**Hand-over after the visit: aerial robotics group**

The group studies radio networks between small aircraft outdoors. It needs a research quadcopter of the 500 mm class with a downward camera and a two-finger gripper, to place and collect sensors. Students will assemble and repair it. With partner labs they want 50 a year.

What they ask:
- Carry a 100 g load up to 50 mm across, hold it at full thrust, and land with it still gripped.
- Hover 8 minutes with that load.
- At most 2.5 kg at take-off, inside a 700 mm square with the propellers turning, and 350 mm high.
- Stand a touchdown at 1 m/s, which puts 170 N up into one side of the landing gear.
- Fly in dry weather up to 30 °C.
- A broken rotor arm is changed in the field with hand tools, the other three undisturbed. The battery changes without tools.
- The rotors can be stopped by radio and by a switch on the aircraft.
- The radio links are the experiment, so the airframe must not screen the aerials, and no aerial lead may reach a propeller.

They supply:
- four-cell packs, 14.8 V, 5,000 mAh, 54 × 34 × 128 mm, 480 g, with an XT90 plug that takes 40 N to pull;
- a flight computer, 85 × 56 mm, M2.5 holes at 58 × 49 mm, with a cellular modem;
- a mesh radio, 72 × 72 × 14 mm;
- a camera, 26 × 26 × 25 mm, that needs a clear 40° cone straight down;
- six paddle aerials and one rod, on SMA 1/4-36 threads.

Price aim: frame, landing gear and gripper under 900 euros, without motors and electronics.

Our shop mills, turns, welds, routes and laser-cuts sheet, and bends metal. Outside firms cast, forge, extrude, mould and print plastics and metals, coat, and populate circuit boards.

The designer's answer:

**Rotors first**

At the 2.5 kg limit the aircraft weighs 24.5 N. I want about twice that for control, so each rotor gives 13 N, 52 N in all. My mass budget is 2.10 kg empty; for the sums I take 2.2 kg loaded, or 5.4 N a rotor in hover.

A 254 mm propeller sweeps 0.0507 m², so the ideal power is 5.4^1.5 / √(2 × 1.2 × 0.0507) = 36 W. At half overall efficiency four rotors take 288 W. With 35 W for electronics that makes 22 A, and 80 % of the pack lasts 10.9 minutes. A 203 mm propeller needs 25 % more power. A 305 mm one reaches 152 mm from its axis and would turn over the corner of the computer deck, 147 mm from the front left rotor. The 254 mm size stays 20 mm clear of it in plan. On a 500 mm diagonal the rotors stand 354 mm apart and sweep a 608 mm square.

A bought 2216 outrunner of 920 rpm/V drives each propeller directly. It makes 0.0104 N m per ampere: hover takes about 0.085 N m, and 13 A gives 0.13 N m steadily. Its own bearings carry the thrust.

**A frame that passes radio and comes apart**

One sheet with the arms cut in it would be cheapest, but one crash would scrap it all. I use two 144 mm square plates, 2 mm thick and 28 mm apart, with four tube arms clamped between them. Four M3 through-bolts hold each arm.

Carbon laminate is the stiff choice. It also conducts, close to nine aerials and a compass, and it is the dearest sheet and tube I could order. Phenolic laminate passes radio, routes cleanly and serves the price aim, so plates and tubes are phenolic. The 16 × 1 mm arm sees 13 N × 158 mm / 166 mm³ = 12 MPa, against about 100 MPa. Stiffness is the price: at about 7 GPa it bends 1.8 mm at full thrust where carbon would bend 0.2 mm. With some 0.12 kg at its end it rings near 40 Hz, and that can upset the autopilot.

Two identical clamp halves grip each arm's root. Tapered pegs in reamed holes set root and motor pod in line, so the motor stands upright.

The speed controllers could sit between the plates, but there they get no air. I put each in its pod. The pod's cover presses it, through two silicone pads, against a 2 mm aluminium plate in the propeller's wash, and the motor bolts to the same plate, metal on metal. The two pads together have 5 K/W, so a 2 W loss costs 10 K. I estimate 85 °C at 13 A on a 30 °C day.

**The leg's moment**

The legs splay 18°, which puts the skids 238 mm apart. A push of 170 N acts 65.6 mm outside the socket, which makes 11.2 N m. The lower plate alone, even over its full 144 mm, would see 11,200 / 96 = 117 MPa and break. A brace above each socket therefore ties it to both plates. Their mid-planes are 30 mm apart, so the moment becomes 372 N of push and pull along them. I estimate 50 MPa in the plates. The 16 × 2 mm leg tube sees 53 N × 185 mm / 275 mm³ = 36 MPa, plus 2 MPa of compression.

**What hangs underneath**

Two 10 mm rails, 60 mm apart, run in rubber grommets under the lower plate, so I can slide them to balance the aircraft. They carry the camera at the nose, the battery tray in the middle and the gripper at the tail. A gripper under the centre would keep the load on the balance point, but it would block the battery's way out. At the tail, 104.5 mm back, the load moves the balance 0.1 × 104.5 / 2.2 = 5 mm, which the rotors trim out.

The pack hangs under the tray in two straps. Its front edge lies 15 mm behind the lens axis and 27 mm below the lens, so the view is clear to 29° there. The XT90 socket's flange sits on top of the tray, so a pull bears on laminate: 40 N × 18 mm / 48 mm³ = 15 MPa.

**One servo, two fingers**

Two servos would add mass and could fight each other. One servo turns one finger, and sector gears of module 1.5 on 30 mm centres drive the other 1:1. The servo's torque limit is set to 0.5 N m, so each finger gets 0.25 N m, or 4.2 N at its 60 mm tip. At a friction of 0.6 that holds 2 × 0.6 × 4.2 = 5 N on a block. I estimate 3.5 N on a round load wide open. Full thrust asks 0.1 × 52 / 2.2 = 2.4 N. If the limit is lost and only the second finger jams, 2 N m puts 133 N on the teeth: 133 / (10 × 1.5 × 0.32) = 28 MPa with rounded roots, against about 45 MPa for PA12. The roots are drawn sharp-cornered and 2.3 mm thick, so their strength isn't shown: they need fillets, and the sum done again for that shape.

**Making it at fifty a year**

Clamps, sockets, pods and gripper pieces are shaped in every direction. At this volume moulds would not pay, so they are printed in PA12 powder. Printed holes come out small, so M3 holes are drawn 3.4 mm, and the one bush seat is reamed. Screws through printed pieces end in brass inserts, locknuts or metal threads; only the servo's two tapping screws bite into the nylon. Plates are routed, which asks for rounded inside corners. Tubes are sawn. Motor plates are laser-cut, tapped and anodised.

**Wiring**

The pack feeds a power module and then a fused board with one XT30 outlet facing each arm. A full-thrust burst takes 72 A, and the XT90 is rated 90 A. Power and signal leads run inside the arms. The gripper has its own 6 V supply and a resettable fuse, so a stall cannot upset the autopilot. Six ties hold the long aerial leads to the arms. The front left lead goes to a rear socket of the modem, because from there its loop cannot reach the blades; that plug must not be swapped. A seventh tie holds it under the edge of the computer deck beside that socket. That leaves about 43 mm free, plug included, and the nearest blade is 56 mm away, so it cannot reach them even unplugged.

**Assembly and service**

Sockets and braces go on the lower plate first, then the power board, rails and upper plate. Each arm is finished on the bench, clamps, pod and motor drawn up on a flat jig, then slid in and bolted. Legs, electronics, gripper, tray and camera follow, and propellers go on last.

**Check against the brief**

- Size: met, 608 mm square and 312 mm high to the satellite receiver.
- Mass: 2.20 kg with load by my budget, so met on paper; to be weighed.
- Hover: 10.9 minutes by estimate; to be tested.
- Grip at full thrust: 3.5 N or more against 2.4 N; to be tested. The torque limit must be set before the servo is fitted.
- Load size: met. The pads open 55 mm at their upper edge and 69 mm at the tips.
- Landing with the load: the height is met, a round 50 mm load hangs about 75 mm above the floor. The grip is missed at a 1 m/s touchdown, which asks at least 0.1 × 170 / 2.2 = 7.7 N, against 3.5 N on a round load and 5 N on a block. The jaws need lips that carry the load from below, yet let 50 mm pass when open. From there to a block that wide the 60 mm fingers swing only 3.5°, or 4 mm, so the lips are to be tried on one at 1 m/s. A gentle landing is to be tested. The tips stand about 95 mm up, so a parked aircraft cannot pick small things off the ground. A gripper hung low enough for that would strike its load on the ground at every landing, so the sensors would have to wait on stands instead: about 75 mm high for a 50 mm round one, and narrow enough for the lips to pass below. The brief names no stands, so I have to ask the group; until it answers, placing and collecting stay open.
- Touchdown: a flat landing puts about 38 MPa in the leg and 13 MPa in the skid, to be tested. If all 170 N lands on one end of a skid, a 10 × 1 mm tube breaks at 170 × 43 / 58 = 126 MPa, so skids and legs are both 16 × 2 mm tube, of 275 mm³. With the push at the foam's outer end, 82 mm from the tee, the skid sees 170 × 82 / 275 = 51 MPa and the leg, 101 mm off lengthwise and 57 mm sideways, 170 × √(101² + 57²) / 275 = 72 MPa. This landing is still missed: tee, socket, brace and plates have to be worked out for it too.
- Heat at 30 °C: to be tested on the first aircraft.
- Arm change: met at three arms. The front left arm needs the computer off and its lead's tie on the deck cut first, and the modem on that computer also holds leads from the front right and rear left arms. There the need is missed: the computer must move clear of that arm's screws. Battery change: met, two straps and one plug.
- Plug pull: met at 15 MPa, against about 100 MPa.
- Stopping: met by the arming switch and a radio kill channel. On the mast the switch would stand amid the turning propellers; it sits low on the right leg, some 200 mm below them, so that no hand passes over them and the two aerials on the left leg stay free. Only the battery plug isolates the power, and the pack has no cut-out, since that would drop the aircraft.
- Camera cone: met, 29° against 20° each side.
- Aerials: the frame's plates and tubes do not conduct; the pack and the mesh radio's metal case do, and hang level with the paddles. Range is to be tested all round, and a paddle that they shade has to move. Leads clear the blades as tied, but with little to spare at the front right, so each is to be pulled toward its rotor as a test. Unplugged, only the front left one is sure to miss them: a rear left lead then has about 100 mm free, and a blade turns 40 mm from its last tie. This need is still missed: every other aerial lead must get a tie of its own beside its plug, which leaves less free than the way to the nearest blade and is cut when its arm is changed.
- Price: not costed, so the 900 euros are not shown; frame, landing gear and gripper have to be priced at fifty a year before release. Phenolic, printing without tools and the single servo serve it.

The soft arms are the main risk. The first aircraft flies only on a tether until the 40 Hz ringing is shown to be harmless. If it is not, the arms are cut from glass-fibre tube, which passes radio too: at about 20 GPa they ring near 40 × √(20 / 7) = 68 Hz, and go back on the tether.

The model that follows has neither the jaws' lips, nor the ties beside the other aerial leads' plugs, nor a tee, socket, brace and plates worked out for a landing on one skid end, nor rounded tooth roots, nor a computer clear of the front left arm's screws. All five hold up its release; until the gripper has its lips, it flies without a load.

design.py (build123d, millimetres) builds the pieces and their assembly, and ends with product, the parts list, where each made piece names the folder of its shop programs. Its other words: bodies: what moves as one, the first standing still; joins: how the copies of a body hold; joints: a tree, each at 0 in the pose drawn; couples: gears, screws, belts and cables; cables: drawn only; order: each copy with the way it comes from, and how far; show: about six seconds of the product at work; yearly: how many are made in a year; spec: the ratings, loads, sizes and flows of such a product; drives: what moves each axis; tools: tool points with their payload; balances: it walks, flies, swims or balances. Part 1 of 3:

FILE: design.py
"""Research quadcopter of the 500 mm class, with a downward camera and a two-finger gripper. The nose points to -y."""
import math

from build123d import *


# ---------------------------------------------------------------- general
M3_HOLE, M25_HOLE, M2_HOLE = 3.2, 2.7, 2.4
M3_PRINTED, M25_PRINTED = 3.4, 2.9  # sintered holes come out small
INSERT_D, INSERT_L = 4, 5  # M3 heat-set insert
SUNK_HEAD = 6.72  # ISO 10642 M3
PILOT_HOLE = 1.7  # for a 2.2 tapping screw
LEAD_IN, EDGE = 0.5, 0.3
SPLIT = 0.8  # between the halves of a clamp
SLIT = 1.2  # in a one-piece clamp
INSIDE_R = 2  # corners of routed windows

# ---------------------------------------------------------------- centre frame
DIAGONAL = 500
MOTOR_R = DIAGONAL / 2
ARM_ANGLES = (225, 315, 45, 135)
ROTORS = ("front right rotor", "front left rotor", "rear left rotor", "rear right rotor")
PLATE, PLATE_CORNER, PLATE_T, PLATE_GAP = 144, 22, 2, 28
LOWER_Z = 215
FLOOR_Z = LOWER_Z + PLATE_T
ARM_Z = FLOOR_Z + PLATE_GAP / 2
UPPER_Z = FLOOR_Z + PLATE_GAP
ROOF_Z = UPPER_Z + PLATE_T
TUBE_D, TUBE_WALL = 16, 1
ARM_START, ARM_L = 63, 165
ROOT_R, ROOT_L, ROOT_POST = 75, 22, 8
ROOT_PITCH, ROOT_COLLAR = (14, 23), (21, 6)
ROOT_PINCH, ROOT_SEAT, NUT_POCKET = [(0, side * ROOT_PITCH[1] / 2) for side in (1, -1)], 5, 5.8  # two screws of their own keep the halves on the arm
WINDOW, WINDOW_R, WINDOW_CORNER, EDGE_STRIP = (18, 30), 46, 5, 0.8  # passes the battery's socket, and a finger to the arms' plugs
PEG_HOLE, PEG_TIP, PEG_ROOT, PEG_H = 3, 2.6, 3.06, 1.2  # tapered pegs wedge in reamed holes and clock the tube without play

# ---------------------------------------------------------------- motor pod
POD_R, POD_TAIL, POD_TAIL_W = 19, 45, 24
POD_TOP, POD_WALL, POD_FLOOR = 7, 3, 4
POD_SKIRT, POD_NOSE_DEPTH, POD_TAIL_DEPTH, POD_KEEL_W = 2.5, 5.5, 11.5, 12
POD_BARREL_D = 21
TUBE_END = ARM_START + ARM_L - MOTOR_R
BARREL_END = TUBE_END + 2
POD_PEG_X = -34
POD_PINCH, POD_PINCH_BOSS = [(-31, side * 11.6) for side in (1, -1)], 7.4
POD_BOSSES, POD_BOSS_D, POD_BOSS_DEPTH = PolarLocations(POD_R, 2, -45, 180).local_locations, 5.5, 6
POD_RIBS = [(-14, side * 16.6) for side in (1, -1)]
MOTOR_PLATE_T, MOTOR_PLATE_TAIL, FORK_W, CENTRE_HOLE = 2, 27, 16.2, 8.5
MOTOR_Z = POD_TOP + MOTOR_PLATE_T
AIR_HOLES, AIR_HOLE_D, DRAIN_X, DRAIN_D = [(-15.8, side * 7) for side in (1, -1)], 3.5, -16, 2
# The controller's loss, 1.2 W in hover and 2 W at 13 A, passes two pads (3 W/m K, 5 K/W) into the motor's plate, which lies in the propeller's wash:
# on a day of 30 C it reaches about 60 C and 85 C
ESC, ESC_Z, CRADLE_PITCH = (26, 14, 5), -0.5, 20
HEAT_PAD_L, HEAT_PAD_T = 8.5, 3  # squeezed by a sixth
BULLET_D, BULLET_L, BULLET_PITCH, BULLET_SLEEVE = 2, 6, 3.4, (2.8, 4)  # 2 mm bullet plugs
TAPE_W, TAPE_T, TAPED_ARMS = 10, 0.4, (0, 1, 3)
TAPE_ROWS = [(-POD_TAIL, POD_TAIL_W / 2, 6.1, POD_TAIL_DEPTH), (TAPE_W - POD_TAIL, 13.6, 8.5, 10.6)]  # x, half width, half keel, depth

# ---------------------------------------------------------------- bought motor 2216, heights from its foot
MOTOR_BOLTS = [Rot(0, 0, 45 + 90 * k) * Pos(pitch / 2, 0) for k, pitch in enumerate((16, 19, 16, 19))]  # 16 x 19 pattern, M3
BASE_D, BASE_T = 27.6, 4.5
VENT_R, VENT_L, VENT_W = 9.8, 8, 4
STATOR_D, STATOR_NECK, STATOR_Z, STATOR_TOP, AIR_GAP = 22, 12.4, 6, 25, 0.25  # windings, magnets and bearings are left undrawn
SHAFT_D, SHAFT_FOOT, SHAFT_TOP, SHAFT_PLAY, CIRCLIP = 4, -2, 35, 0.05, (7, 0.6)
PILOT_BORE = 5  # centres the propeller
RING_D, RING_Z, NECK_D, NECK_TOP = 27.8, 5, 25.8, 28
CAP_D, CAP_Z, CAP_TOP, CAP_HUB = 28, 26, 30.5, 8
CAP_VENTS, CAP_VENT_D = PolarLocations(9.6, 6, 30).local_locations, 4.5
PROP_D, PROP_PITCH, HUB_D, HUB_H, DISC_T = 254, 114, 18, 6, 1.5  # 10 x 4.5 inch
PROP_BOLTS = [(side * 6, 0) for side in (1, -1)]  # two M3, 12 apart
# Blade rows: radius, chord, thickness, steepest angle
BLADE = [(5, 11, 4.6, 0), (15, 13, 4, 10), (24, 18, 3.2, 24), (38, 25, 2.7, 30), (58, 28, 2.3, 30), (82, 25, 1.9, 30), (104, 19, 1.4, 30), (119, 12, 1, 30), (PROP_D / 2 - 0.1, 4, 0.6, 30)]
PROP_TURNS = (-45, 45, -45, 45)

# ---------------------------------------------------------------- landing gear
SKID_SPAN, SKID_L, SMALL_TUBE, LEG_WALL = 238, 220, 10, 2  # legs and skids are 16 x 2: one skid end may take the whole landing
SLEEVE_D, SLEEVE_L, SLEEVE_START, STOP_T = 26, 78, 23, 2
SKID_Z = SLEEVE_D / 2
STRETCH = 0.6  # soft pieces on a tube
SPLAY, LEG_START, LEG_L = 18, 10, 198
LEG_X = SKID_SPAN / 2 - (LOWER_Z - SKID_Z) * math.tan(math.radians(SPLAY))
LEG_SHORT = (LOWER_Z - SKID_Z) / math.cos(math.radians(SPLAY)) - LEG_START - LEG_L
SOCKET_D, SOCKET_L, SOCKET_FLANGE = 21, 27, (29, 42, 4)
SOCKET_SHIFT = 2.5
SOCKET_HOLES = [(SOCKET_SHIFT + a * 9.5, b * 16) for a in (1, -1) for b in (1, -1)]
SOCKET_PINCH, SOCKET_LUG = (-12.5, -21.5), 9
BRACE_POST, BRACE_FOOT, BRACE_WEB, BRACE_BEAM = 8, 9, 3, 8  # ties each socket to both plates
BRACE_HOLES = [(SOCKET_HOLES[0][0], side * 6) for side in (1, -1)]
LEG_TAPE_W, LEG_TAPE_T, LEG_TAPES = 19, 0.3, (86, 157)
TEE_H, TEE_L, TEE_D, TEE_WEB = 29, 38, 21, 9
TEE_PINCH = [(side * 13, 14.5) for side in (1, -1)]

# ---------------------------------------------------------------- rails and what hangs on them
RAIL_SPAN, RAIL_L, RAIL_FRONT, RAIL_DROP = 60, 250, -90, 18
RAIL_Z = LOWER_Z - RAIL_DROP
HANGER_Y, HANGER_D, HANGER_BORE, HANGER_T, HANGER_PITCH = 65, 22, 15, 7, 12
COLLAR_D, COLLAR_T, JAW_T, PINCH_DROP = 16, 8, 7, 9
BRIDGE_DROP, BRIDGE_BAR, BRIDGE_PITCH = 24, 8, 36
BRIDGE_Y = (-50, 40, 118)  # two for the tray, one for the gripper
TRAY_W, TRAY_L, TRAY_T, TRAY_Y = 76, 104, 3, -5
TRAY_Z = RAIL_Z - BRIDGE_DROP - TRAY_T
TRAY_EAR = [(22, -56), (37, -84), (56, -84), (56, -38), (37, -22)]  # carries the battery's socket
BATTERY, BATTERY_Y, PAD_T = (54, 128, 34), -6, 3
BATTERY_PAD, BATTERY_PAD_Y = (48, 90, 4), 1
LIP_W, LIP_T, LIP_DROP, LIP_FOOT, LIP_SINK = 14, 3, 8, 10, 1  # stops the battery short of the lens
BATTERY_Z = TRAY_Z - BATTERY_PAD[2] - BATTERY[2]
STRAP_Y, STRAP_W, STRAP_T = (-23, 13), 20, 1.2
XT90, XT90_AT, XT90_PITCH, XT90_POLES = (10.2, 21), (46, -61), 30, 10.9  # XT90E-M panel socket
XT90_FLANGE, XT90_REACH, XT90_GRIP = (40, 16, 4), 4, 11
BALANCE, BALANCE_AT, BALANCE_TILT = (18, 23, 8), (4, 74, 123), 30  # JST-XH plug in its grip, hanging on the pack's balance lead
RADIO, RADIO_FOOT = (72, 72, 11), 3
RADIO_FEET = [(a * 33, b * 32) for a in (1, -1) for b in (1, -1)]
RADIO_JACKS, RADIO_JACK = (-19, 26), (6.4, 6)
CAMERA, CAMERA_Y, CAMERA_Z, LENS_D, LENS_L = (26, 26, 25), -85, 169, 14, 10
CAMERA_DROP, CAMERA_JAW, LENS_THREAD = 13, 12, 5  # S-mount lens, M12 x 0.5; at 8 mm its view passes the battery
SPACER_D, SPACER_WALL, SPACER_L = 6, 1, RAIL_SPAN / 2 - JAW_T - CAMERA[0] / 2

# ---------------------------------------------------------------- gripper; y from the fingers' middle plane, z from their pivots
GRIP_Y, GRIP_Z = 104.5, 156
MODULE, TEETH, SECTOR, BACKLASH = 1.5, 20, 5, 0.4
RIM_BORE, RIM_H = 19, 3  # the teeth stand out toward the servo, wide enough for its stall
PIVOT_X = MODULE * TEETH / 2
SHUT, OPEN = -12, 23  # the pads' tips meet at -10.8; the rest takes up the backlash and squeezes them
LEVER_T, LEVER_HUB, SHANK_END, JOURNAL_D = 7, 22, -41, 9
END_PLAY, JOURNAL_PLAY, PUSH_PLAY = 0.3, 0.5, 0.2  # of sintered pieces
JAW_W, JAW_TOP, FINGER_L = 11, -12, 60
FACET, FACET_ANGLE = 10, 12  # two pads on each jaw make a shallow V, whose lower side reaches under the load
PAD_X, FACET_RISE = -FACET * math.sin(math.radians(FACET_ANGLE)), FACET * math.cos(math.radians(FACET_ANGLE))
PAD_Z = SHANK_END - FACET_RISE
FINGER_BACK = [(10.8, JAW_TOP), (9, -36), (2.8, -55), (PAD_X, PAD_Z - FACET_RISE)]
FINGER_FACE = [(PAD_X, SHANK_END), (-2.5, -37), (0.3, -28), (-3, -19), (-3, JAW_TOP)]
JAW_SCREWS = [(4.8, -17), (2.8, -36.5)]
FINGER_PAD = (10, 9, 2)
PIN_D, PIN_L, PIN_Y, PIN_SEAT = 3, 16, -10.5, 2.92  # shut in between two blind seats
BUSH_D, BUSH_BORE, BUSH_PRESS = 5, 3.05, 0.08  # shut in between two bosses
WALL_Y, WALL_T, COVER_Y, COVER_T = -13, 4, 4, 3
CASE_W, CASE_TOP, CASE_FOOT, CASE_SIDE, CASE_STOP = 62, 23.5, -12, 3, -1
SHELF_W, SERVO_BOSS, SERVO_EAR = 47, 3, (21, 51)
CASE_POSTS = [(side * 27, z) for z in (19.5, 10.5) for side in (1, -1)]
SERVO, SERVO_OFFSET, SERVO_PITCH, SERVO_TAB = (15, 35.5, 28), 9.5, 42, 2.5  # 15 mm mini servo
SERVO_SCREWS = [(0, SERVO_OFFSET + side * SERVO_PITCH / 2) for side in (1, -1)]
SPLINE_D, SPLINE_TOP, HORN_D, HORN_L, HORN_W, HORN_TOP, HORN_SEAT = 5.9, 11.5, 8.5, 17, 4.5, 12.5, 2

# ---------------------------------------------------------------- electronics
BOARD_T, BOARD_SPACER = 1.6, 5
BOARD_Z = FLOOR_Z + BOARD_SPACER
PDB, PDB_PITCH, PDB_TURN = 54, 45, 45
PDB_HOLES = [(a * PDB_PITCH / 2, b * PDB_PITCH / 2) for a in (1, -1) for b in (1, -1)]
XT30_R, XT30_POLES = 17, 5  # XT30PW sockets, one facing each arm
PDB_INLET, PDB_AUX, AUX_PITCH = (6, -5), 21, 4.6  # solder pads, along the aircraft's axes
INLET_HOLE, XT30_HOLE = 3.75, 1.9  # plated
REG, REG_Y, REG_PITCH = (50, 24), 55, 42
REG_HOLES = [(side * REG_PITCH / 2, -6) for side in (1, -1)]
REG_INLET, REG_SIGNAL, REG_HEADER = (-11, -9), (11, -9), (11, 5)
MODULE_AT, POWER_MODULE, BEC = (-18, -65), (34, 14, 9), (34, 14, 9)
TIE_W, TIE_T = 3.5, 1
PILOT, DAMPER, DAMPER_PITCH = (44, 84, 13), 12, (28, 62)
RECEIVER, RECEIVER_AT = (34, 20, 8), (-48, -21)
TELEMETRY, TELEMETRY_AT = (38, 22, 10), (-48, 22)
DECK, DECK_AT, DECK_POST = (62, 95), (56, -15.5), 8
DECK_EDGE, DECK_TIE_STRIP, DECK_TIE_Y = DECK_AT[0] + DECK[0] / 2, 5, -24  # a tie keeps the front left lead short beside the modem
DECK_POSTS = [(x, side * y) for x, y in ((33, 14), (65, 24)) for side in (1, -1)]
DECK_Z = ROOF_Z + DECK_POST
COMPUTER, COMPUTER_AT, COMPUTER_POST = (56, 85), (56, -15.5), 5
COMPUTER_HOLES = [(a * 24.5, -10 + b * 29) for a in (1, -1) for b in (1, -1)]  # 58 x 49 pattern, M2.5
COMPUTER_Z = DECK_Z + PLATE_T + COMPUTER_POST
MODEM, MODEM_AT, MODEM_POST = (30, 52, 0.8), (10, -6), 5  # M.2 3052 card
CARD_TAB, CARD_KEY, CARD_KEY_X, CARD_NOTCH = (19.85, 4), (1.2, 3.5), 5.6, 3.5  # M.2 key B
MAST_Y, MAST_D, MAST_L, MAST_FOOT, MAST_PITCH, MAST_GRIP = 60, 6, 48, 3, 20, 12
GPS_D, GPS_H, SEAT_D, SEAT_T = 47, 11, 30, 3
SIGNAL_PLUG, SERVO_PLUG, PLUG_DEPTH = (8, 3.5, 6), (2.6, 8, 12), 4  # JST-GH and 2.54 servo plugs
USB_C, USB_GRIP = (8.3, 2.5), (11, 5.5, 10)  # USB-C shell and its grip
MMCX, MMCX_GRIP, UFL, UFL_PLUG = (2.4, 3), (3.6, 6), (2, 1.2), (4.5, 3, 2.4)  # MMCX and U.FL coaxial plugs
PLUG_GRIP, PIN_GRIP = 0.04, 0.01  # of plugs and of round pins in their sprung sockets
MAIN_WIRE, BRANCH_WIRE, THIN_WIRE, PHASE_WIRE, COAX = 4, 2.4, 1.6, 1.5, 1.8  # 12 AWG, 16 AWG, 22 AWG and signal bundles, 18 AWG, RG178

# ---------------------------------------------------------------- antennas
CLIP_D, CLIP_W, STALK_D, STALK_L, STALK_FLOOR, CLIP_PINCH, CLIP_LUG = 21, 12, 12.5, 18.5, 2, 12.5, 7
SMA_D, SMA_HOLE, SMA_AF, SMA_HEX, SMA_L, SMA_NUT = 6.35, 6.7, 8, 2, 9, 1.8  # SMA bulkhead, 1/4-36
SMA_BLOCK, FERRULE_D, FERRULE_L, FERRULE_Z = 6, 3, 9.5, 4  # right-angle body, crimped on its lead
COAX_DROP = STALK_L - STALK_FLOOR - FERRULE_Z
KNUCKLE, KNUCKLE_D = 33, 7.6
PADDLE, ROD_D, ROD_L = (22, 8, 106), 10.5, 103
# Arm, radius, roll about the arm; then the blade's lean across and along the aircraft, and its twist
ANTENNAS = [(0, 196, 28, 13, 0, 0), (1, 196, -30, 21, 0, 0), (3, 103, 32, -8.5, -3, 35), (3, 119, -54, -0.5, 0, 40),
            (2, 194, 52, 24, -14, 160), (2, 152, 30, -10.5, 0, 30), (3, 196, 25, -11, 0, 0)]
# The last two ties stand inboard of the blades and keep the modem's long leads out of the propellers while they are plugged in; the last holds two
ARM_TIES = [(1, 108, -90), (1, 158, -90), (2, 170, 150), (3, 156, 90), (0, 105, -180), (2, 112, 246)]  # arm, radius, and where the coax lies round the tube
# The control receiver's two dipoles stand square to each other behind the left leg, below the plates
AERIAL_D, AERIAL_L, AERIAL_LEAD, AERIAL_ROOT = 3, 45, 1.1, (17, 4)
SADDLE_W, SADDLE_TOP, LEAD_GROOVE, AERIAL_SOCKET, LEG_TIES = 7, 10.5, (2.6, 1.3), (6.6, 10), (74, 110)
AERIAL_Z = sum(LEG_TIES) / 2
# The arming switch sits outside the right leg, some 200 mm below the propellers
SWITCH, SWITCH_TIES, SWITCH_LEAD_TIE = (12, 12, 8), (42, 74), 131
SWITCH_Z = sum(SWITCH_TIES) / 2

ABOVE = (Align.CENTER, Align.CENTER, Align.MIN)
BELOW = (Align.CENTER, Align.CENTER, Align.MAX)
CUT = Mode.SUBTRACT
OVER, TO_X, TO_Y = Rot(180, 0, 0), Rot(0, 90, 0), Rot(-90, 0, 0)  # turn +z to -z, +x and +y
TO_FRONT = Rot(90, 0, 0)  # turns +z to -y, and +y up
HALF_TURN = Rot(0, 0, 180)


def polar(radius, degrees):
    return radius * math.cos(math.radians(degrees)), radius * math.sin(math.radians(degrees))


def outline(points, plane=Plane.XZ):
    with BuildSketch(plane) as sketch:
        with BuildLine():
            Polyline(*points, close=True)
        make_face()
    return sketch.sketch


def seat(place, d, depth, through=False):
    """Cuts a bore with a lead-in, down from a place on the piece's face."""
    r = d / 2
    far = [(r, LEAD_IN - depth), (r + LEAD_IN, -depth)] if through else [(r, -depth)]
    plane = Plane(place)
    section = outline([(0, 0), (r + LEAD_IN, 0), (r, -LEAD_IN), *far, (0, -depth)], Plane(place * TO_FRONT))
    revolve(section, Axis(plane.origin, plane.z_dir), mode=CUT)


def sleeve(outer, inner, length):
    with BuildPart() as piece:
        with BuildSketch():
            Circle(outer / 2)
            Circle(inner / 2, mode=CUT)
        extrude(amount=length)
    return piece.part


def flat(sketch, thickness):
    with BuildPart() as piece:
        extrude(sketch, amount=thickness)
    return piece.part


def turned(profile):
    with BuildPart() as piece:
        revolve(outline(profile), Axis.Z)
    return piece.part


# ================================================================ centre frame
SIDES = [Location(), HALF_TURN]
ARMS = [Pos(0, 0, ARM_Z) * Rot(0, 0, angle) for angle in ARM_ANGLES]
ROOT_HOLES = GridLocations(*ROOT_PITCH, 2, 2).local_locations
FRAME_HOLES = [Rot(0, 0, angle) * Pos(ROOT_R, 0) * hole for angle in ARM_ANGLES for hole in ROOT_HOLES]
HANGER_AT = [(a * RAIL_SPAN / 2, b * HANGER_Y) for a in (1, -1) for b in (-1, 1)]
HANGER_HOLES = [(x + side * HANGER_PITCH / 2, y) for x, y in HANGER_AT for side in (1, -1)]
LEG_HOLES, TOP_HOLES = ([side * Pos(LEG_X + x, y) for side in SIDES for x, y in holes] for holes in (SOCKET_HOLES, BRACE_HOLES))
BOARD_HOLES = [Rot(0, 0, PDB_TURN) * Pos(*hole) for hole in PDB_HOLES] + [Pos(x, REG_Y + y) for x, y in REG_HOLES]
MAST_HOLES = [(side * MAST_PITCH / 2, MAST_Y) for side in (1, -1)]
TIE_Y = MODULE_AT[1] + POWER_MODULE[1] / 2 + TIE_T / 2


def plate_sketch(upper):
    with BuildSketch() as plate:
        Rectangle(PLATE, PLATE)
        chamfer(plate.vertices(), PLATE_CORNER)
        fillet(plate.vertices(), 4)
        with Locations(*FRAME_HOLES):
            Circle(M3_HOLE / 2, mode=CUT)
        if upper:  # windows for leads and lightness
            RectangleRounded(30, 44, 5, mode=CUT)
            with Locations((0, -57)):
                RectangleRounded(40, 14, 4, mode=CUT)
            with GridLocations(96, 0, 2, 1):
                RectangleRounded(20, 14, 4, mode=CUT)
            with Locations((0, 46)):
                RectangleRounded(40, 9, 4, mode=CUT)
            with Locations(*DECK_POSTS, *MAST_HOLES, *TOP_HOLES):
                Circle(M3_HOLE / 2, mode=CUT)
        else:
            Circle(22, mode=CUT)
            with PolarLocations(WINDOW_R, 4, 45):
                RectangleRounded(*WINDOW, WINDOW_CORNER, mode=CUT)
            with Locations((0, REG_Y)):
                RectangleRounded(26, 18, 5, mode=CUT)
            with Locations((MODULE_AT[0], TIE_Y + 1)):
                SlotOverall(8, 4, mode=CUT)
            with Locations(*HANGER_HOLES, *LEG_HOLES, *BOARD_HOLES):
                Circle(M3_HOLE / 2, mode=CUT)
    return plate.sketch


def make_lower_plate():
    return flat(plate_sketch(upper=False), PLATE_T)


def make_upper_plate():
    return flat(plate_sketch(upper=True), PLATE_T)


def make_edge_strip():
    """Lines the window that the battery's leads pass."""
    with BuildPart() as strip:
        for grow, mode in ((EDGE_STRIP, Mode.ADD), (-EDGE_STRIP, CUT)):
            with BuildSketch(Plane.XY.offset(-EDGE_STRIP)):
                RectangleRounded(WINDOW[0] + 2 * grow, WINDOW[1] + 2 * grow, WINDOW_CORNER + grow)
            extrude(amount=PLATE_T + 2 * EDGE_STRIP, mode=mode)
        with BuildSketch():
            Rectangle(2 * WINDOW[0], 2 * WINDOW[1])
            RectangleRounded(*WINDOW, WINDOW_CORNER, mode=CUT)
        extrude(amount=PLATE_T, mode=CUT)
    return strip.part


ARM_PEGS = (ROOT_R - ARM_START, MOTOR_R + POD_PEG_X - ARM_START)


def make_arm():
    with BuildPart() as arm:
        with BuildSketch():
            Circle(TUBE_D / 2)
            Circle(TUBE_D / 2 - TUBE_WALL, mode=CUT)
        extrude(amount=ARM_L)
        with Locations(*[Pos(0, 0, z) * TO_X for z in ARM_PEGS]):
            Cylinder(PEG_HOLE / 2, 2 * TUBE_D, mode=CUT)
    return arm.part


def peg(x):
    """Stands down into the tube's seat from above."""
    with Locations((x, 0, TUBE_D / 2 - PEG_H)):
        Cone(PEG_TIP / 2, PEG_ROOT - PEG_TIP / 2, 2 * PEG_H, align=ABOVE)


def make_root_clamp():
    """One half; the tube's axis is x. The bevel at its inner end leads it in between the plates."""
    with BuildPart() as clamp:
        with BuildSketch(Plane.XY.offset(SPLIT / 2)):
            Rectangle(ROOT_L, ROOT_PITCH[1])
            with Locations(*ROOT_HOLES, *ROOT_PINCH):
                Circle(ROOT_POST / 2)
            with Locations((ROOT_L / 2 - ROOT_POST / 4, 0)):
                Rectangle(ROOT_POST / 2, ROOT_PITCH[1] + ROOT_POST)
        extrude(amount=(PLATE_GAP - SPLIT) / 2)
        with Locations(Pos(-ROOT_L / 2, 0, PLATE_GAP / 2 - 0.8) * Rot(0, -25, 0)):
            Box(ROOT_POST, 2 * ROOT_PITCH[1], 3, align=ABOVE, mode=CUT)
        with BuildSketch(Plane.YZ.offset(ROOT_L / 2)):
            Circle(ROOT_COLLAR[0] / 2)
            split(bisect_by=Plane.XZ.offset(-SPLIT / 2), keep=Keep.BOTTOM)
        extrude(amount=ROOT_COLLAR[1])
        seat(Pos(ROOT_L / 2 + ROOT_COLLAR[1], 0) * TO_X, TUBE_D, ROOT_L + ROOT_COLLAR[1], through=True)
        peg(0)
        with Locations(*ROOT_HOLES, *ROOT_PINCH):
            Cylinder(M3_PRINTED / 2, PLATE_GAP, align=ABOVE, mode=CUT)
        with BuildSketch(Plane.XY.offset(ROOT_SEAT)):  # takes a screw's head or its nut
            with Locations(*ROOT_PINCH):
                RegularPolygon(NUT_POCKET / 2, 6, major_radius=False)
        extrude(amount=PLATE_GAP, mode=CUT)
        with BuildSketch(Plane.XY.offset(PLATE_GAP / 2)):  # lightening pocket
            RectangleRounded(15, 14, 3)
        extrude(amount=-3.5, mode=CUT)
    return clamp.part


# ================================================================ motor pod; origin on the motor's and the arm's axes, +x outward
def teardrop(radius, tail, width):
    reach = math.hypot(tail, width / 2)
    x, y = polar(radius, math.degrees(math.atan2(width / 2, -tail) - math.acos(radius / reach)))
    with BuildSketch() as drop:
        with BuildLine():
            Polyline((x, y), (-tail, width / 2), (-tail, -width / 2), (x, -y))
            ThreePointArc((x, -y), (radius, 0), (x, y))
        make_face()
    return drop.sketch


def pod_clamp():
    """The tube's seat with its shoulder, the way for the leads, and the gap that lets the screws pinch."""
    seat(Pos(-POD_TAIL, 0) * HALF_TURN * TO_X, TUBE_D, POD_TAIL + TUBE_END)
    with Locations(Pos(TUBE_END, 0) * TO_X):
        Cylinder(TUBE_D / 2 - 1.5, 6, mode=CUT)
    with Locations((TUBE_END + 1, 0)):
        Box(POD_TAIL, 2 * POD_R, SPLIT, align=(Align.MAX, Align.CENTER, Align.CENTER), mode=CUT)


def pod_room():
    return teardrop(POD_R - POD_WALL, -BARREL_END, 25)


def make_motor_mount():
    with BuildPart() as mount:
        extrude(teardrop(POD_R, POD_TAIL, POD_TAIL_W), amount=POD_TOP)
        chamfer(mount.edges().group_by(Axis.Z)[-1].filter_by(lambda edge: edge.center().X > 1 - POD_TAIL), LEAD_IN)
        with BuildSketch(Plane.YZ.offset(-POD_TAIL)):
            Circle(POD_BARREL_D / 2)
            split(bisect_by=Plane.XZ, keep=Keep.BOTTOM)
        extrude(amount=POD_TAIL + BARREL_END)
        extrude(pod_room(), amount=POD_TOP, mode=CUT)
        with Locations((ESC[0] / 2 + PUSH_PLAY, 0, POD_TOP)):  # keeps the outer heat pad on the controller
            Box(POD_WALL + 1, ESC[1] / 2, ESC[2], align=(Align.MIN, Align.CENTER, Align.MAX))
        with Locations(*POD_BOSSES):
            Cylinder(POD_BOSS_D / 2, POD_TOP, align=ABOVE)
            Cylinder(M25_PRINTED / 2, POD_TOP, align=ABOVE, mode=CUT)
        with Locations(*POD_RIBS):
            Cylinder(1.8, POD_TOP, align=ABOVE)
        with Locations(*POD_PINCH):
            Cylinder(POD_PINCH_BOSS / 2, POD_TOP, align=ABOVE)
            Cylinder(M3_PRINTED / 2, POD_TOP, align=ABOVE, mode=CUT)
        pod_clamp()
        peg(POD_PEG_X)
    return mount.part


def motor_plate_sketch():
    with BuildSketch() as plate:
        add(teardrop(POD_R - LEAD_IN, -POD_PINCH[0][0], MOTOR_PLATE_TAIL))
        with Locations(*POD_PINCH):
            Circle(POD_PINCH_BOSS / 2)
        with Locations(*POD_BOSSES):
            Circle(POD_BOSS_D / 2)
        with Locations((BARREL_END + EDGE, 0)):
            RectangleRounded(POD_TAIL, FORK_W, 0.5, align=(Align.MAX, Align.CENTER), mode=CUT)
        Circle(CENTRE_HOLE / 2, mode=CUT)
        with Locations(*MOTOR_BOLTS, *POD_PINCH):
            Circle(M3_HOLE / 2, mode=CUT)
        with GridLocations(0, 2 * VENT_R, 1, 2):  # under two of the motor's vents: the phase leads, and the air's way out
            SlotOverall(VENT_L, VENT_W, mode=CUT)
        with Locations(*AIR_HOLES):
            Circle(AIR_HOLE_D / 2, mode=CUT)
    return plate.sketch


def make_motor_plate():
    """The pod's lid: it seats the motor and its screws on metal, and cools the speed controller."""
    with BuildPart() as plate:
        extrude(motor_plate_sketch(), amount=MOTOR_PLATE_T)
        with Locations(*POD_BOSSES):
            Cylinder(2.5 / 2, MOTOR_PLATE_T, align=ABOVE, mode=CUT)
    return plate.part


def make_mount_cover():
    slope = math.degrees(math.atan2(POD_TAIL_DEPTH - POD_NOSE_DEPTH, POD_TAIL + POD_R))
    keel = Pos(0, 0, -POD_NOSE_DEPTH - POD_R * math.tan(math.radians(slope))) * Rot(0, -slope, 0)
    with BuildPart() as cover:
        extrude(teardrop(POD_R, POD_TAIL, POD_TAIL_W), amount=-POD_SKIRT)
        loft([Pos(0, 0, -POD_SKIRT) * teardrop(POD_R, POD_TAIL, POD_TAIL_W), keel * teardrop(POD_R - 2.5, POD_TAIL + 0.5, POD_KEEL_W)], ruled=True)
        split(bisect_by=Plane.YZ.offset(-POD_TAIL))
        extrude(pod_room(), amount=-POD_FLOOR, mode=CUT)
        with Locations((0, 0, -POD_FLOOR)):  # two cradles press the controller up on its pads, between two end stops
            with GridLocations(CRADLE_PITCH, 0, 2, 1):
                Box(2, ESC[1] + 4, POD_FLOOR + 2, align=ABOVE)
            with GridLocations(ESC[0] + 1, 0, 2, 1):
                Box(2, ESC[1] / 2, POD_FLOOR + ESC_Z + 1, align=ABOVE)
        with Locations((0, 0, ESC_Z)):
            Box(ESC[0] + 2 * PUSH_PLAY, ESC[1] + 2 * PUSH_PLAY, ESC[2], align=ABOVE, mode=CUT)
        with Locations((DRAIN_X, 0)):
            Cylinder(DRAIN_D / 2, POD_TAIL_DEPTH, align=BELOW, mode=CUT)
        with Locations(*POD_BOSSES):
            Cylinder(POD_BOSS_D / 2, POD_BOSS_DEPTH, align=BELOW)
            Cylinder(M25_PRINTED / 2, POD_BOSS_DEPTH, align=BELOW, mode=CUT)
        with Locations(*POD_RIBS):
            Cylinder(1.8, POD_NOSE_DEPTH - 0.5, align=BELOW)
        with Locations(*POD_PINCH):
            Cylinder(POD_PINCH_BOSS / 2, INSERT_L + 2.5, align=BELOW)
            Cylinder(INSERT_D / 2, INSERT_L + 1.2, align=BELOW, mode=CUT)
        pod_clamp()
    return cover.part


def make_pod_tape():
    """Three turns round the pod's tail."""
    with BuildPart() as tape:
        for grow, mode in ((TAPE_T, Mode.ADD), (0, CUT)):
            for x, half, keel, depth in TAPE_ROWS:
                side = [(half - EDGE + grow, POD_TOP + grow), (half + grow, POD_TOP - EDGE + grow), (half + grow, -POD_SKIRT - grow), (keel + grow, -depth - grow)]
                with BuildSketch(Plane.YZ.offset(x)):
                    with BuildLine():
                        Polyline(*side, *[(-y, z) for y, z in reversed(side)])
                        ThreePointArc(side[0], (0, POD_BARREL_D / 2 + grow), (-side[0][0], side[0][1]))
                    make_face()
            loft(mode=mode)
    return tape.part


PHASE_PORTS = [Pos(k * BULLET_PITCH, 1, -1.5) * TO_Y for k in (-1, 0, 1)]


def make_speed_controller():
    """Three bullet sockets lie across its underside."""
    with BuildPart() as esc:
        Box(*ESC, align=ABOVE)
        fillet(esc.edges().filter_by(Axis.X), 1.5)
        with Locations(PHASE_PORTS[1]):
            Box(3 * BULLET_PITCH, 3.2, BULLET_L + 1, align=BELOW)
        with Locations(*PHASE_PORTS):
            Cylinder(BULLET_D / 2, BULLET_L, align=BELOW, mode=CUT)
    return esc.part


def round_plug(pin, grip):
    """Pin and grip, each as diameter and length; origin at the socket's mouth."""
    r, length = (pin[0] + PIN_GRIP) / 2, pin[1]
    return turned([(0, -length), (r - EDGE, -length), (r, EDGE - length), (r, 0), (grip[0] / 2, 0), (grip[0] / 2, grip[1]), (0, grip[1])])


def make_phase_plug():
    return round_plug((BULLET_D, BULLET_L), BULLET_SLEEVE)


def heat_pad_sketch():
    with BuildSketch() as pad:
        with Locations((ESC[0] / 2, 0)):
            Rectangle(HEAT_PAD_L, ESC[1], align=(Align.MAX, Align.CENTER))
        with Locations(*MOTOR_BOLTS):
            Circle(3.3, mode=CUT)
    return pad.sketch


def make_heat_pad():
    return flat(heat_pad_sketch(), HEAT_PAD_T)


# ================================================================ motor; origin at the middle of its foot
def make_motor_base():
    r, bore, neck, stator = BASE_D / 2, (SHAFT_D + SHAFT_PLAY) / 2, STATOR_NECK / 2, STATOR_D / 2
    with BuildPart() as base:
        revolve(outline([(bore, 0), (r - EDGE, 0), (r, EDGE), (r, BASE_T - LEAD_IN), (r - LEAD_IN, BASE_T), (neck, BASE_T), (neck, STATOR_Z),
                         (stator, STATOR_Z), (stator, STATOR_TOP), (bore, STATOR_TOP)]), Axis.Z)
        with BuildSketch():
            with PolarLocations(VENT_R, 4):
                SlotOverall(VENT_L, VENT_W, rotation=90)
            with Locations(*MOTOR_BOLTS):
                Circle(3 / 2)
        extrude(amount=BASE_T, mode=CUT)
    return base.part


def make_motor_bell():
    r, ring, neck, bore = CAP_D / 2, RING_D / 2, NECK_D / 2, STATOR_D / 2 + AIR_GAP
    with BuildPart() as bell:
        revolve(outline([(0, STATOR_TOP + SHAFT_PLAY), (CAP_HUB / 2, STATOR_TOP + SHAFT_PLAY), (CAP_HUB / 2, CAP_Z), (bore, CAP_Z), (bore, RING_Z), (ring, RING_Z),
                         (ring, CAP_Z), (neck, CAP_Z + ring - neck), (neck, NECK_TOP), (r, NECK_TOP), (r, CAP_TOP - LEAD_IN), (r - LEAD_IN, CAP_TOP), (0, CAP_TOP)]), Axis.Z)
        with Locations((0, 0, SHAFT_FOOT)):
            Cylinder(SHAFT_D / 2, CAP_TOP - SHAFT_FOOT, align=ABOVE)
        with Locations((0, 0, -SHAFT_PLAY)):
            Cylinder(CIRCLIP[0] / 2, CIRCLIP[1], align=BELOW)
        with Locations((0, 0, CAP_TOP)):
            Cylinder((PILOT_BORE - SHAFT_PLAY) / 2, SHAFT_TOP - CAP_TOP, align=ABOVE)
        chamfer(bell.edges().sort_by(Axis.Z)[-1], EDGE)
        with BuildSketch(Plane.XY.offset(CAP_Z)):
            with Locations(*CAP_VENTS):
                Circle(CAP_VENT_D / 2)
            with Locations(*PROP_BOLTS):
                Circle(3 / 2)
        extrude(amount=CAP_TOP - CAP_Z, mode=CUT)
    return bell.part


def make_lead_grommet():
    """Lines the plate's slot and the motor's vent above it."""
    with BuildPart() as grommet:
        with BuildSketch():
            SlotOverall(VENT_L + 0.2, VENT_W + 0.2)
            SlotOverall(3 * PHASE_WIRE + 0.9, PHASE_WIRE + 0.5, mode=CUT)
        extrude(amount=MOTOR_PLATE_T + BASE_T)
    return grommet.part


def propeller(hand):
    """10 x 4.5 inch; hand 1 turns anticlockwise from above."""
    sections = []
    for radius, chord, thick, steepest in BLADE:
        angle = min(steepest, math.degrees(math.atan2(PROP_PITCH, 2 * math.pi * radius)))
        nose, tail = (hand * 0.45 * chord, 0), (-hand * 0.55 * chord, 0)
        with BuildSketch(Plane.YZ.offset(radius) * Pos(0, HUB_H / 2 - 0.2) * Rot(0, 0, hand * angle)) as foil:
            with BuildLine():
                Spline(nose, (hand * 0.36 * chord, 0.42 * thick), (hand * 0.12 * chord, 0.62 * thick), (-hand * 0.25 * chord, 0.42 * thick), tail)
                Spline(tail, (-hand * 0.25 * chord, -0.2 * thick), (hand * 0.12 * chord, -0.38 * thick), (hand * 0.36 * chord, -0.3 * thick), nose)
            make_face()
        sections.append(foil.sketch.face())
    with BuildPart() as blade:
        loft(sections)
    with BuildPart() as prop:
        Cylinder(HUB_D / 2, HUB_H, align=ABOVE)
        with PolarLocations(0, 2):
            add(blade.part)
        Cylinder(PILOT_BORE / 2, 3 * HUB_H, mode=CUT)
        with Locations(*PROP_BOLTS):
            Cylinder(M3_HOLE / 2, 3 * HUB_H, mode=CUT)
    return prop.part


def make_propeller_ccw():
    return propeller(1)


def make_propeller_cw():
    return propeller(-1)


def disc_sketch():
    with BuildSketch() as disc:
        Circle(HUB_D / 2)
        with Locations(*PROP_BOLTS):
            Circle(M3_HOLE / 2, mode=CUT)
    return disc.sketch


def make_propeller_disc():
    return flat(disc_sketch(), DISC_T)


# ================================================================ landing gear
SOCKET_LEAN = Rot(0, -SPLAY, 0)
SOCKET_SCREW = SOCKET_LEAN * Pos(SOCKET_PINCH[0], 0, SOCKET_PINCH[1]) * TO_FRONT


def make_leg():
    return sleeve(TUBE_D, TUBE_D - 2 * LEG_WALL, LEG_L)


def make_skid():
    return sleeve(TUBE_D, TUBE_D - 2 * LEG_WALL, SKID_L)


def make_leg_socket():
    """Origin where the leg's axis meets the plate, +x outward."""
    with BuildPart() as socket:
        with Locations(SOCKET_LEAN * Pos(0, 0, 5)):
            Cylinder(SOCKET_D / 2, SOCKET_L + 5, align=BELOW)
        with BuildSketch(Plane(SOCKET_SCREW)):
            SlotCenterPoint((2, 0), (0, 0), 8)
        extrude(amount=SOCKET_LUG / 2, both=True)
        for side in (1, -1):  # gussets between the screws
            extrude(outline([(0, 0), (side * 20, 0), (side * 20, -4), (side * 9, -16), (0, -16)], Plane.YZ.offset(SOCKET_SHIFT)), amount=1.5, both=True)
        split(bisect_by=Plane.XY, keep=Keep.BOTTOM)
        with BuildSketch():
            with Locations((SOCKET_SHIFT, 0)):
                RectangleRounded(*SOCKET_FLANGE[:2], 4)
            with Locations(*SOCKET_HOLES):
                Circle(M3_PRINTED / 2, mode=CUT)
        extrude(amount=-SOCKET_FLANGE[2])
        seat(SOCKET_LEAN * Pos(0, 0, -SOCKET_L) * OVER, TUBE_D, SOCKET_L - LEG_SHORT)
        with Locations(SOCKET_LEAN * Pos(0, 0, -SOCKET_L - 1)):
            Box(SOCKET_D, SLIT, 19, align=(Align.MAX, Align.CENTER, Align.MIN), mode=CUT)
        with Locations(SOCKET_SCREW):
            Cylinder(M3_PRINTED / 2, 2 * SOCKET_LUG, mode=CUT)
        with Locations(*[SOCKET_SCREW * turn * Pos(0, 0, SOCKET_LUG / 2) for turn in (Location(), OVER)]):
            Cylinder(3.4, 6, align=ABOVE, mode=CUT)
    return socket.part


def make_leg_brace():
    """Origin as the socket's, on top of the lower plate. The leg's moment goes through it into both plates, as push and pull along them."""
    outer, inner = SOCKET_HOLES[0][0], SOCKET_HOLES[-1][0]
    with BuildPart() as brace:
        with Locations(*SOCKET_HOLES):
            Cylinder(BRACE_POST / 2, BRACE_FOOT, align=ABOVE)
        with Locations(*SOCKET_HOLES[:2]):
            Cylinder(BRACE_POST / 2, PLATE_GAP, align=ABOVE)
        for _, y in SOCKET_HOLES[:2]:
            extrude(outline([(inner, 0), (outer, 0), (outer, PLATE_GAP), (outer - BRACE_POST / 2, PLATE_GAP), (inner, BRACE_FOOT)], Plane.XZ.offset(y)), amount=BRACE_WEB / 2, both=True)
        with Locations((outer, 0, PLATE_GAP)):
            Box(BRACE_POST, 2 * SOCKET_HOLES[0][1], BRACE_BEAM, align=BELOW)
        with Locations(*SOCKET_HOLES):
            Cylinder(INSERT_D / 2, INSERT_L + 2, align=ABOVE, mode=CUT)
        with Locations(*[(x, y, PLATE_GAP) for x, y in BRACE_HOLES]):
            Cylinder(INSERT_D / 2, BRACE_BEAM, align=BELOW, mode=CUT)
    return brace.part


def make_leg_tape():
    return sleeve(TUBE_D + 2 * LEG_TAPE_T, TUBE_D, LEG_TAPE_W)


def make_tee():
    """Origin on the skid's axis, the leg along z. One slit lets two screws squeeze both tubes."""
    with BuildPart() as tee:
        revolve(outline([(0, -TEE_D / 2 + 1), (3, -TEE_D / 2 + 1), (SOCKET_D / 2, 0), (SOCKET_D / 2, TEE_H - 1), (SOCKET_D / 2 - 1, TEE_H), (0, TEE_H)]), Axis.Z)
        with Locations(TO_Y):
            Cylinder(TEE_D / 2, TEE_L)
        extrude(outline([(-18, 0), (18, 0), (18, 17), (8, 26), (-8, 26), (-18, 17)], Plane.YZ), amount=TEE_WEB / 2, both=True)
        seat(Pos(0, 0, TEE_H), TUBE_D, TEE_H - LEG_START)
        seat(Pos(0, TEE_L / 2) * TO_Y, TUBE_D, TEE_L, through=True)
        Box(SLIT, 2 * TEE_L, 2 * TEE_H, align=ABOVE, mode=CUT)
        with Locations(*[Pos(0, y, z) * TO_X for y, z in TEE_PINCH]):
            Cylinder(M3_PRINTED / 2, 2 * TEE_WEB, mode=CUT)
    return tee.part


def make_skid_sleeve():
    return sleeve(SLEEVE_D, TUBE_D - STRETCH, SLEEVE_L)


def stop_sketch():
    with BuildSketch() as ring:
        Circle(SLEEVE_D / 2)
        Circle((TUBE_D - STRETCH) / 2, mode=CUT)
    return ring.sketch


def make_stop_ring():
    return flat(stop_sketch(), STOP_T)


def make_skid_cap():
    with BuildPart() as cap:
        with Locations((0, 0, 2.5)):
            Cylinder(TUBE_D / 2 + 1.3, 9, align=BELOW)
        fillet(cap.edges().sort_by(Axis.Z)[-1], 2)
        Cylinder((TUBE_D - STRETCH) / 2, 9, align=BELOW, mode=CUT)
    return cap.part


# ================================================================ rails, tray, battery and camera
def make_rail():
    return sleeve(SMALL_TUBE, SMALL_TUBE - 2 * TUBE_WALL, RAIL_L)


def make_rail_hanger():
    with BuildPart() as hanger:
        with BuildSketch(Plane.XZ):
            Circle(HANGER_D / 2)
            Rectangle(20, RAIL_DROP, align=(Align.CENTER, Align.MIN))
        extrude(amount=HANGER_T / 2, both=True)
        seat(Pos(0, HANGER_T / 2) * TO_Y, HANGER_BORE, HANGER_T, through=True)
        with Locations((0, 0, RAIL_DROP)), GridLocations(HANGER_PITCH, 0, 2, 1):
            Cylinder(INSERT_D / 2, INSERT_L + 2, align=BELOW, mode=CUT)
    return hanger.part


def make_grommet():
    bore, waist, lip, half = (SMALL_TUBE - STRETCH) / 2, HANGER_BORE / 2, HANGER_BORE / 2 + 1.5, HANGER_T / 2
    side = [(waist, half), (lip, half), (lip, half + 1.2), (lip - 0.8, half + 2), (bore, half + 2)]
    return turned(side + [(r, -z) for r, z in reversed(side)])


def collar_sketch(leg, jaw, jaw_t):
    """A slit collar round a rail: its inner leg carries the load, its outer jaw pinches."""
    with BuildSketch() as collar:
        Circle(COLLAR_D / 2)
        Rectangle(JAW_T, leg, align=(Align.MAX, Align.MAX))
        Rectangle(jaw_t, jaw, align=(Align.MIN, Align.MAX))
        Rectangle(SLIT, leg, align=(Align.CENTER, Align.MAX), mode=CUT)
    return collar.sketch


def make_rail_bridge():
    """Origin midway between the rails' axes."""
    with BuildPart() as bridge:
        for side in SIDES:
            rail = side * Pos(RAIL_SPAN / 2, 0)
            extrude(rail * TO_FRONT * collar_sketch(BRIDGE_DROP, PINCH_DROP + 4, JAW_T), amount=COLLAR_T / 2, both=True)
            seat(rail * Pos(0, COLLAR_T / 2) * TO_Y, SMALL_TUBE, COLLAR_T, through=True)
        with Locations((0, 0, -BRIDGE_DROP)):
            Box(RAIL_SPAN - SLIT, COLLAR_T, BRIDGE_BAR, align=ABOVE)
            with GridLocations(BRIDGE_PITCH, 0, 2, 1):
                Cylinder(INSERT_D / 2, BRIDGE_BAR, align=ABOVE, mode=CUT)
        fillet(bridge.edges().filter_by(Axis.Y).filter_by_position(Axis.Z, BRIDGE_BAR - BRIDGE_DROP - 0.1, BRIDGE_BAR - BRIDGE_DROP + 0.1).sort_by_distance((0, 0, 0))[:2], 2.5)
        with Locations(Pos(0, 0, -PINCH_DROP) * TO_X):
            Cylinder(M3_PRINTED / 2, 2 * RAIL_SPAN, mode=CUT)
    return bridge.part


def make_camera_bracket():
    with BuildPart() as bracket:
        extrude(TO_FRONT * collar_sketch(CAMERA_DROP + 5, CAMERA_DROP + 5, CAMERA_JAW), amount=COLLAR_T / 2, both=True)
        seat(Pos(0, COLLAR_T / 2) * TO_Y, SMALL_TUBE, COLLAR_T, through=True)
        with Locations(Pos(0, 0, -CAMERA_DROP) * TO_X):
            Cylinder(M3_PRINTED / 2, RAIL_SPAN, mode=CUT)
    return bracket.part


def make_camera_spacer():
    return sleeve(SPACER_D, SPACER_D - 2 * SPACER_WALL, SPACER_L)


def socket_pockets(ports, plug):
    with Locations(*ports):
        Box(plug[0], plug[1], PLUG_DEPTH, align=BELOW, mode=CUT)


CAMERA_PORT = Pos(0, -8, CAMERA[2] + 4)
CAMERA_SCREW_Z = RAIL_Z - CAMERA_DROP - CAMERA_Z


def make_camera():
    with BuildPart() as camera:
        Box(*CAMERA, align=ABOVE)
        chamfer(camera.edges().filter_by(Axis.Z), 0.8)
        with BuildSketch(Plane.XY.offset(10)):  # seam of the case
            Rectangle(CAMERA[0] + 1, CAMERA[1] + 1)
            Rectangle(CAMERA[0] - 1.6, CAMERA[1] - 1.6, mode=CUT)
        extrude(amount=0.6, mode=CUT)
        with Locations(CAMERA_PORT):
            Box(17, 8, 4, align=BELOW)
        socket_pockets([CAMERA_PORT], SIGNAL_PLUG)
        Cylinder(12 / 2, LENS_THREAD + 3, align=ABOVE, mode=CUT)
        with Locations(Pos(CAMERA[0] / 2, 0, CAMERA_SCREW_Z) * TO_X):
            Cylinder(3 / 2, 8, align=BELOW, mode=CUT)
    return camera.part


def make_camera_lens():
    r = LENS_D / 2
    return turned([(0, LENS_THREAD), (6, LENS_THREAD), (6, 0), (r + 1, 0), (r + 1, -2.5), (r - 0.5, -2.5), (r - 0.5, -5), (r, -5), (r, -LENS_L), (r - 1.5, -LENS_L), (r - 3, 1.5 - LENS_L), (0, 1 - LENS_L)])


TRAY_HOLES = [(side * BRIDGE_PITCH / 2, y) for y in BRIDGE_Y[:2] for side in (1, -1)]
XT90_HOLES = [(XT90_AT[0], XT90_AT[1] + side * XT90_PITCH / 2) for side in (1, -1)]


def tray_sketch():
    with BuildSketch() as tray:
        with Locations((0, TRAY_Y)):
            Rectangle(TRAY_W, TRAY_L)
        add(outline(TRAY_EAR, Plane.XY))
        fillet(tray.vertices(), 3)
        with Locations(XT90_AT):
            RectangleRounded(XT90[0] + 0.4, XT90[1] + 0.4, INSIDE_R, mode=CUT)
        with Locations(*[(side * (BATTERY[0] + STRAP_T) / 2, y) for y in STRAP_Y for side in (1, -1)]):
            SlotOverall(STRAP_W + 4, 4, rotation=90, mode=CUT)
        with Locations((0, TRAY_Y)), GridLocations(0, 36, 1, 2):
            RectangleRounded(32, 22, 5, mode=CUT)
        with Locations(*TRAY_HOLES):
            Circle(M3_HOLE / 2, mode=CUT)
        with Locations(*XT90_HOLES, *[(x, TRAY_Y + y) for x, y in RADIO_FEET]):
            Circle(M25_HOLE / 2, mode=CUT)
    return tray.sketch


def make_battery_tray():
    return flat(tray_sketch(), TRAY_T)


def pad_sketch(width, length, *holes):
    """Each hole leaves a screw's head free."""
    with BuildSketch() as pad:
        RectangleRounded(width, length, 1)
        for hole in holes:
            with Locations(hole):
                Circle(3.2, mode=CUT)
    return pad.sketch


def battery_pad_sketch():
    return pad_sketch(*BATTERY_PAD[:2], *[(x, y - BATTERY_PAD_Y) for x, y in TRAY_HOLES[2:]])


def make_battery_pad():
    return flat(battery_pad_sketch(), BATTERY_PAD[2])

def make_battery_stop():
    """Origin on the tray's underside, between its front screws, whose heads lie sunk below its face, away from the battery."""
    lip = BATTERY_Y - BATTERY[1] / 2 - BRIDGE_Y[0]
    with BuildPart() as stop:
        with BuildSketch():
            SlotOverall(BRIDGE_PITCH + LIP_FOOT, LIP_FOOT)
        extrude(amount=-LIP_T)
        extrude(outline([(0, 0), (lip - LEAD_IN, 0), (lip - LIP_T, LEAD_IN - LIP_T), (lip - LIP_T, -LIP_DROP), (lip - 1, -LIP_DROP), (lip, 1 - LIP_DROP),
                         (lip, -LIP_T), (0, -LIP_T)], Plane.YZ), amount=LIP_W / 2, both=True)
        with Locations(Pos(0, 0, -LIP_T) * OVER), GridLocations(BRIDGE_PITCH, 0, 2, 1):
            Cylinder(SUNK_HEAD / 2 + PUSH_PLAY, LIP_SINK, align=BELOW, mode=CUT)
            with Locations((0, 0, -LIP_SINK)):
                CounterSinkHole(M3_PRINTED / 2, SUNK_HEAD / 2, counter_sink_angle=90)
    return stop.part


def make_battery():
    with BuildPart() as battery:
        Box(*BATTERY, align=ABOVE)
        fillet(battery.edges().filter_by(Axis.Y), 3)
        for side in SIDES:  # the shrink sleeve ends in an oval
            with BuildSketch(Plane(side * Pos(0, -BATTERY[1] / 2, BATTERY[2] / 2) * TO_FRONT)):
                RectangleRounded(43, 30, 13)
            extrude(amount=-2.5, mode=CUT)
    return battery.part


def make_battery_strap():
    height = BATTERY[2] + BATTERY_PAD[2] + TRAY_T
    with BuildPart() as strap:
        with BuildSketch(Plane.XZ):
            with Locations((0, height / 2)):
                RectangleRounded(BATTERY[0] + 2 * STRAP_T, height + 2 * STRAP_T, 2 + STRAP_T)
                RectangleRounded(BATTERY[0], height, 2, mode=CUT)
        extrude(amount=STRAP_W / 2, both=True)
    return strap.part


def make_battery_socket():
    """XT90E; its flange lies on z = 0."""
    with BuildPart() as socket:
        with BuildSketch():
            SlotOverall(*XT90_FLANGE[:2], rotation=90)
            with GridLocations(0, XT90_PITCH, 1, 2):
                Circle(2.5 / 2, mode=CUT)
        extrude(amount=XT90_FLANGE[2])
        with BuildSketch(Plane.XY.offset(-XT90_REACH)):
            RectangleRounded(*XT90, INSIDE_R)
        extrude(amount=XT90_REACH + 7)
        with Locations((0, 0, -XT90_REACH)):
            Box(XT90[0] - 2, XT90[1] - 3, 7, align=ABOVE, mode=CUT)
    return socket.part


def make_battery_plug():
    with BuildPart() as plug:
        with BuildSketch():
            RectangleRounded(*XT90, 1)
        extrude(amount=-XT90_GRIP)
        Box(XT90[0] - 2 + PLUG_GRIP, XT90[1] - 3 + PLUG_GRIP, 7, align=ABOVE)
    return plug.part


def make_balance_plug():
    """The lead enters at +y."""
    width, length, thick = BALANCE
    with BuildPart() as plug:
        with Locations((0, length / 2)):
            Box(width, length - 5, thick, align=(Align.CENTER, Align.MAX, Align.CENTER))
        chamfer(plug.edges().filter_by(Axis.Y), 0.8)
        Box(width - 2, length, thick - 2.3)
        with Locations((0, 2.5, thick / 2), (0, 2.5, -thick / 2)), GridLocations(0, 2.6, 1, 6):  # finger ribs
            Box(11, 1.4, 1, mode=CUT)
        with Locations((0, -length / 2)), GridLocations(2.5, 0, 5, 1):
            Box(1.2, 6, 1.2, mode=CUT)
    return plug.part


RADIO_PORTS = [Pos(-RADIO[0] / 2 - RADIO_JACK[1], y, RADIO_FOOT + 4.5) * HALF_TURN * TO_X for y in RADIO_JACKS]


def make_mesh_radio():
    with BuildPart() as radio:
        with BuildSketch(Plane.XY.offset(RADIO_FOOT)):
            RectangleRounded(*RADIO[:2], 3)
        extrude(amount=RADIO[2])
        with Locations((0, 0, RADIO_FOOT + RADIO[2])), GridLocations(5, 0, 9, 1):
            Box(2.5, RADIO[1], 2, align=BELOW, mode=CUT)
        with Locations(*RADIO_FEET):
            Cylinder(2.4, RADIO_FOOT, align=ABOVE)
            Cylinder(2.5 / 2, 6, align=ABOVE, mode=CUT)
        with Locations(*RADIO_PORTS):
            Cylinder(RADIO_JACK[0] / 2, RADIO_JACK[1], align=BELOW)
            Cylinder(MMCX[0] / 2, MMCX[1], align=BELOW, mode=CUT)
    return radio.part


# ================================================================ gripper
SERVO_PLACE = Pos(PIVOT_X, WALL_Y) * TO_Y * HALF_TURN  # the servo's z is its shaft, its y is up
SHELF_Z = RAIL_Z - BRIDGE_DROP - GRIP_Z
SHELF_HOLES = [(side * BRIDGE_PITCH / 2, BRIDGE_Y[2] - GRIP_Y) for side in (1, -1)]


def sector_sketch(first):
    """Involute teeth from the angle first; the pivot is the origin, +x outward."""
    pitch_r, step = MODULE * TEETH / 2, 360 / TEETH
    base_r, root_r, tip_r = pitch_r * math.cos(math.radians(20)), pitch_r - 1.25 * MODULE, pitch_r + MODULE
    involute = lambda r: math.degrees(math.tan(math.acos(base_r / r)) - math.acos(base_r / r))
    half = lambda r: step / 4 - math.degrees(BACKLASH / 4 / pitch_r) + involute(pitch_r) - involute(r)
    flank = [(r, half(r)) for r in (base_r, (base_r + pitch_r) / 2, pitch_r, (pitch_r + tip_r) / 2, tip_r)]
    start, end = first - step / 2, first + (SECTOR - 0.5) * step
    with BuildSketch() as sector:
        with BuildLine():
            Polyline(polar(root_r, end), (0, 0), polar(root_r, start))
            at = start
            for middle in (first + k * step for k in range(SECTOR)):
                RadiusArc(polar(root_r, at), polar(root_r, middle - flank[0][1]), -root_r)
                for side in (-1, 1):
                    Line(polar(root_r, middle + side * flank[0][1]), polar(base_r, middle + side * flank[0][1]))
                    Spline(*[polar(r, middle + side * angle) for r, angle in flank])
                Line(polar(tip_r, middle - flank[-1][1]), polar(tip_r, middle + flank[-1][1]))
                at = middle + flank[0][1]
            RadiusArc(polar(root_r, at), polar(root_r, end), -root_r)
        make_face()
        Circle(RIM_BORE / 2, mode=CUT)
    return TO_FRONT * sector.sketch


def lever_blank(first, side):
    """Hub, shank and teeth; side is the way along y that the teeth stand out."""
    with BuildPart() as lever:
        with BuildSketch(Plane.XZ):
            Circle(LEVER_HUB / 2)
            add(outline([(-6, -6), *reversed(FINGER_FACE), (7, SHANK_END), *reversed(FINGER_BACK[:2]), (LEVER_HUB / 2 - 0.2, 0)], Plane.XY))
            with Locations(*JAW_SCREWS):
                Circle(M3_PRINTED / 2, mode=CUT)
        extrude(amount=LEVER_T / 2, both=True)
        extrude(Pos(0, -side * LEVER_T / 2) * sector_sketch(first), amount=LEVER_T + RIM_H, dir=(0, side, 0))
    return lever.part


def horn_sketch(play):
    with BuildSketch() as horn:
        Circle(HORN_D / 2 + play)
        SlotOverall(HORN_L + 2 * play, HORN_W + 2 * play, rotation=90)
    return horn.sketch


def make_drive_lever():
    with BuildPart() as lever:
        add(lever_blank(144, -1))
        with Locations(TO_Y):
            Cylinder(JOURNAL_D / 2, COVER_Y + COVER_T, align=ABOVE)
        chamfer(lever.edges().sort_by(Axis.Y)[-1], LEAD_IN)
        extrude(Pos(0, WALL_Y + HORN_TOP) * TO_FRONT * horn_sketch(PUSH_PLAY), amount=LEVER_T, dir=(0, -1, 0), mode=CUT)
        with Locations(TO_Y):
            Cylinder(M25_PRINTED / 2, 2 * LEVER_T, mode=CUT)
        with Locations(Pos(0, HORN_SEAT) * TO_Y):
            Cylinder(2.5, LEVER_T, align=ABOVE, mode=CUT)
    return lever.part


def make_follower_lever():
    with BuildPart() as lever:
        add(lever_blank(135, 1))
        seat(Pos(0, LEVER_T / 2) * TO_Y, BUSH_D, LEVER_T, through=True)
    return lever.part


def make_jaw():
    with BuildPart() as jaw:
        with BuildSketch(Plane.XZ):
            add(outline([*FINGER_BACK, (0, PAD_Z), *FINGER_FACE], Plane.XY))
            with Locations(*JAW_SCREWS):
                Circle(M3_PRINTED / 2, mode=CUT)
        extrude(amount=JAW_W / 2, both=True)
        with Locations((0, 0, SHANK_END - 0.3)):
            Box(LEVER_HUB * 2, LEVER_T + PUSH_PLAY, FINGER_L, align=ABOVE, mode=CUT)
        chamfer(jaw.edges().group_by(Axis.Z)[-1].filter_by(Axis.X).sort_by(lambda edge: abs(edge.center().Y))[:2], LEAD_IN)
    return jaw.part


def make_finger_pad():
    return flat(pad_sketch(*FINGER_PAD[:2]), FINGER_PAD[2])
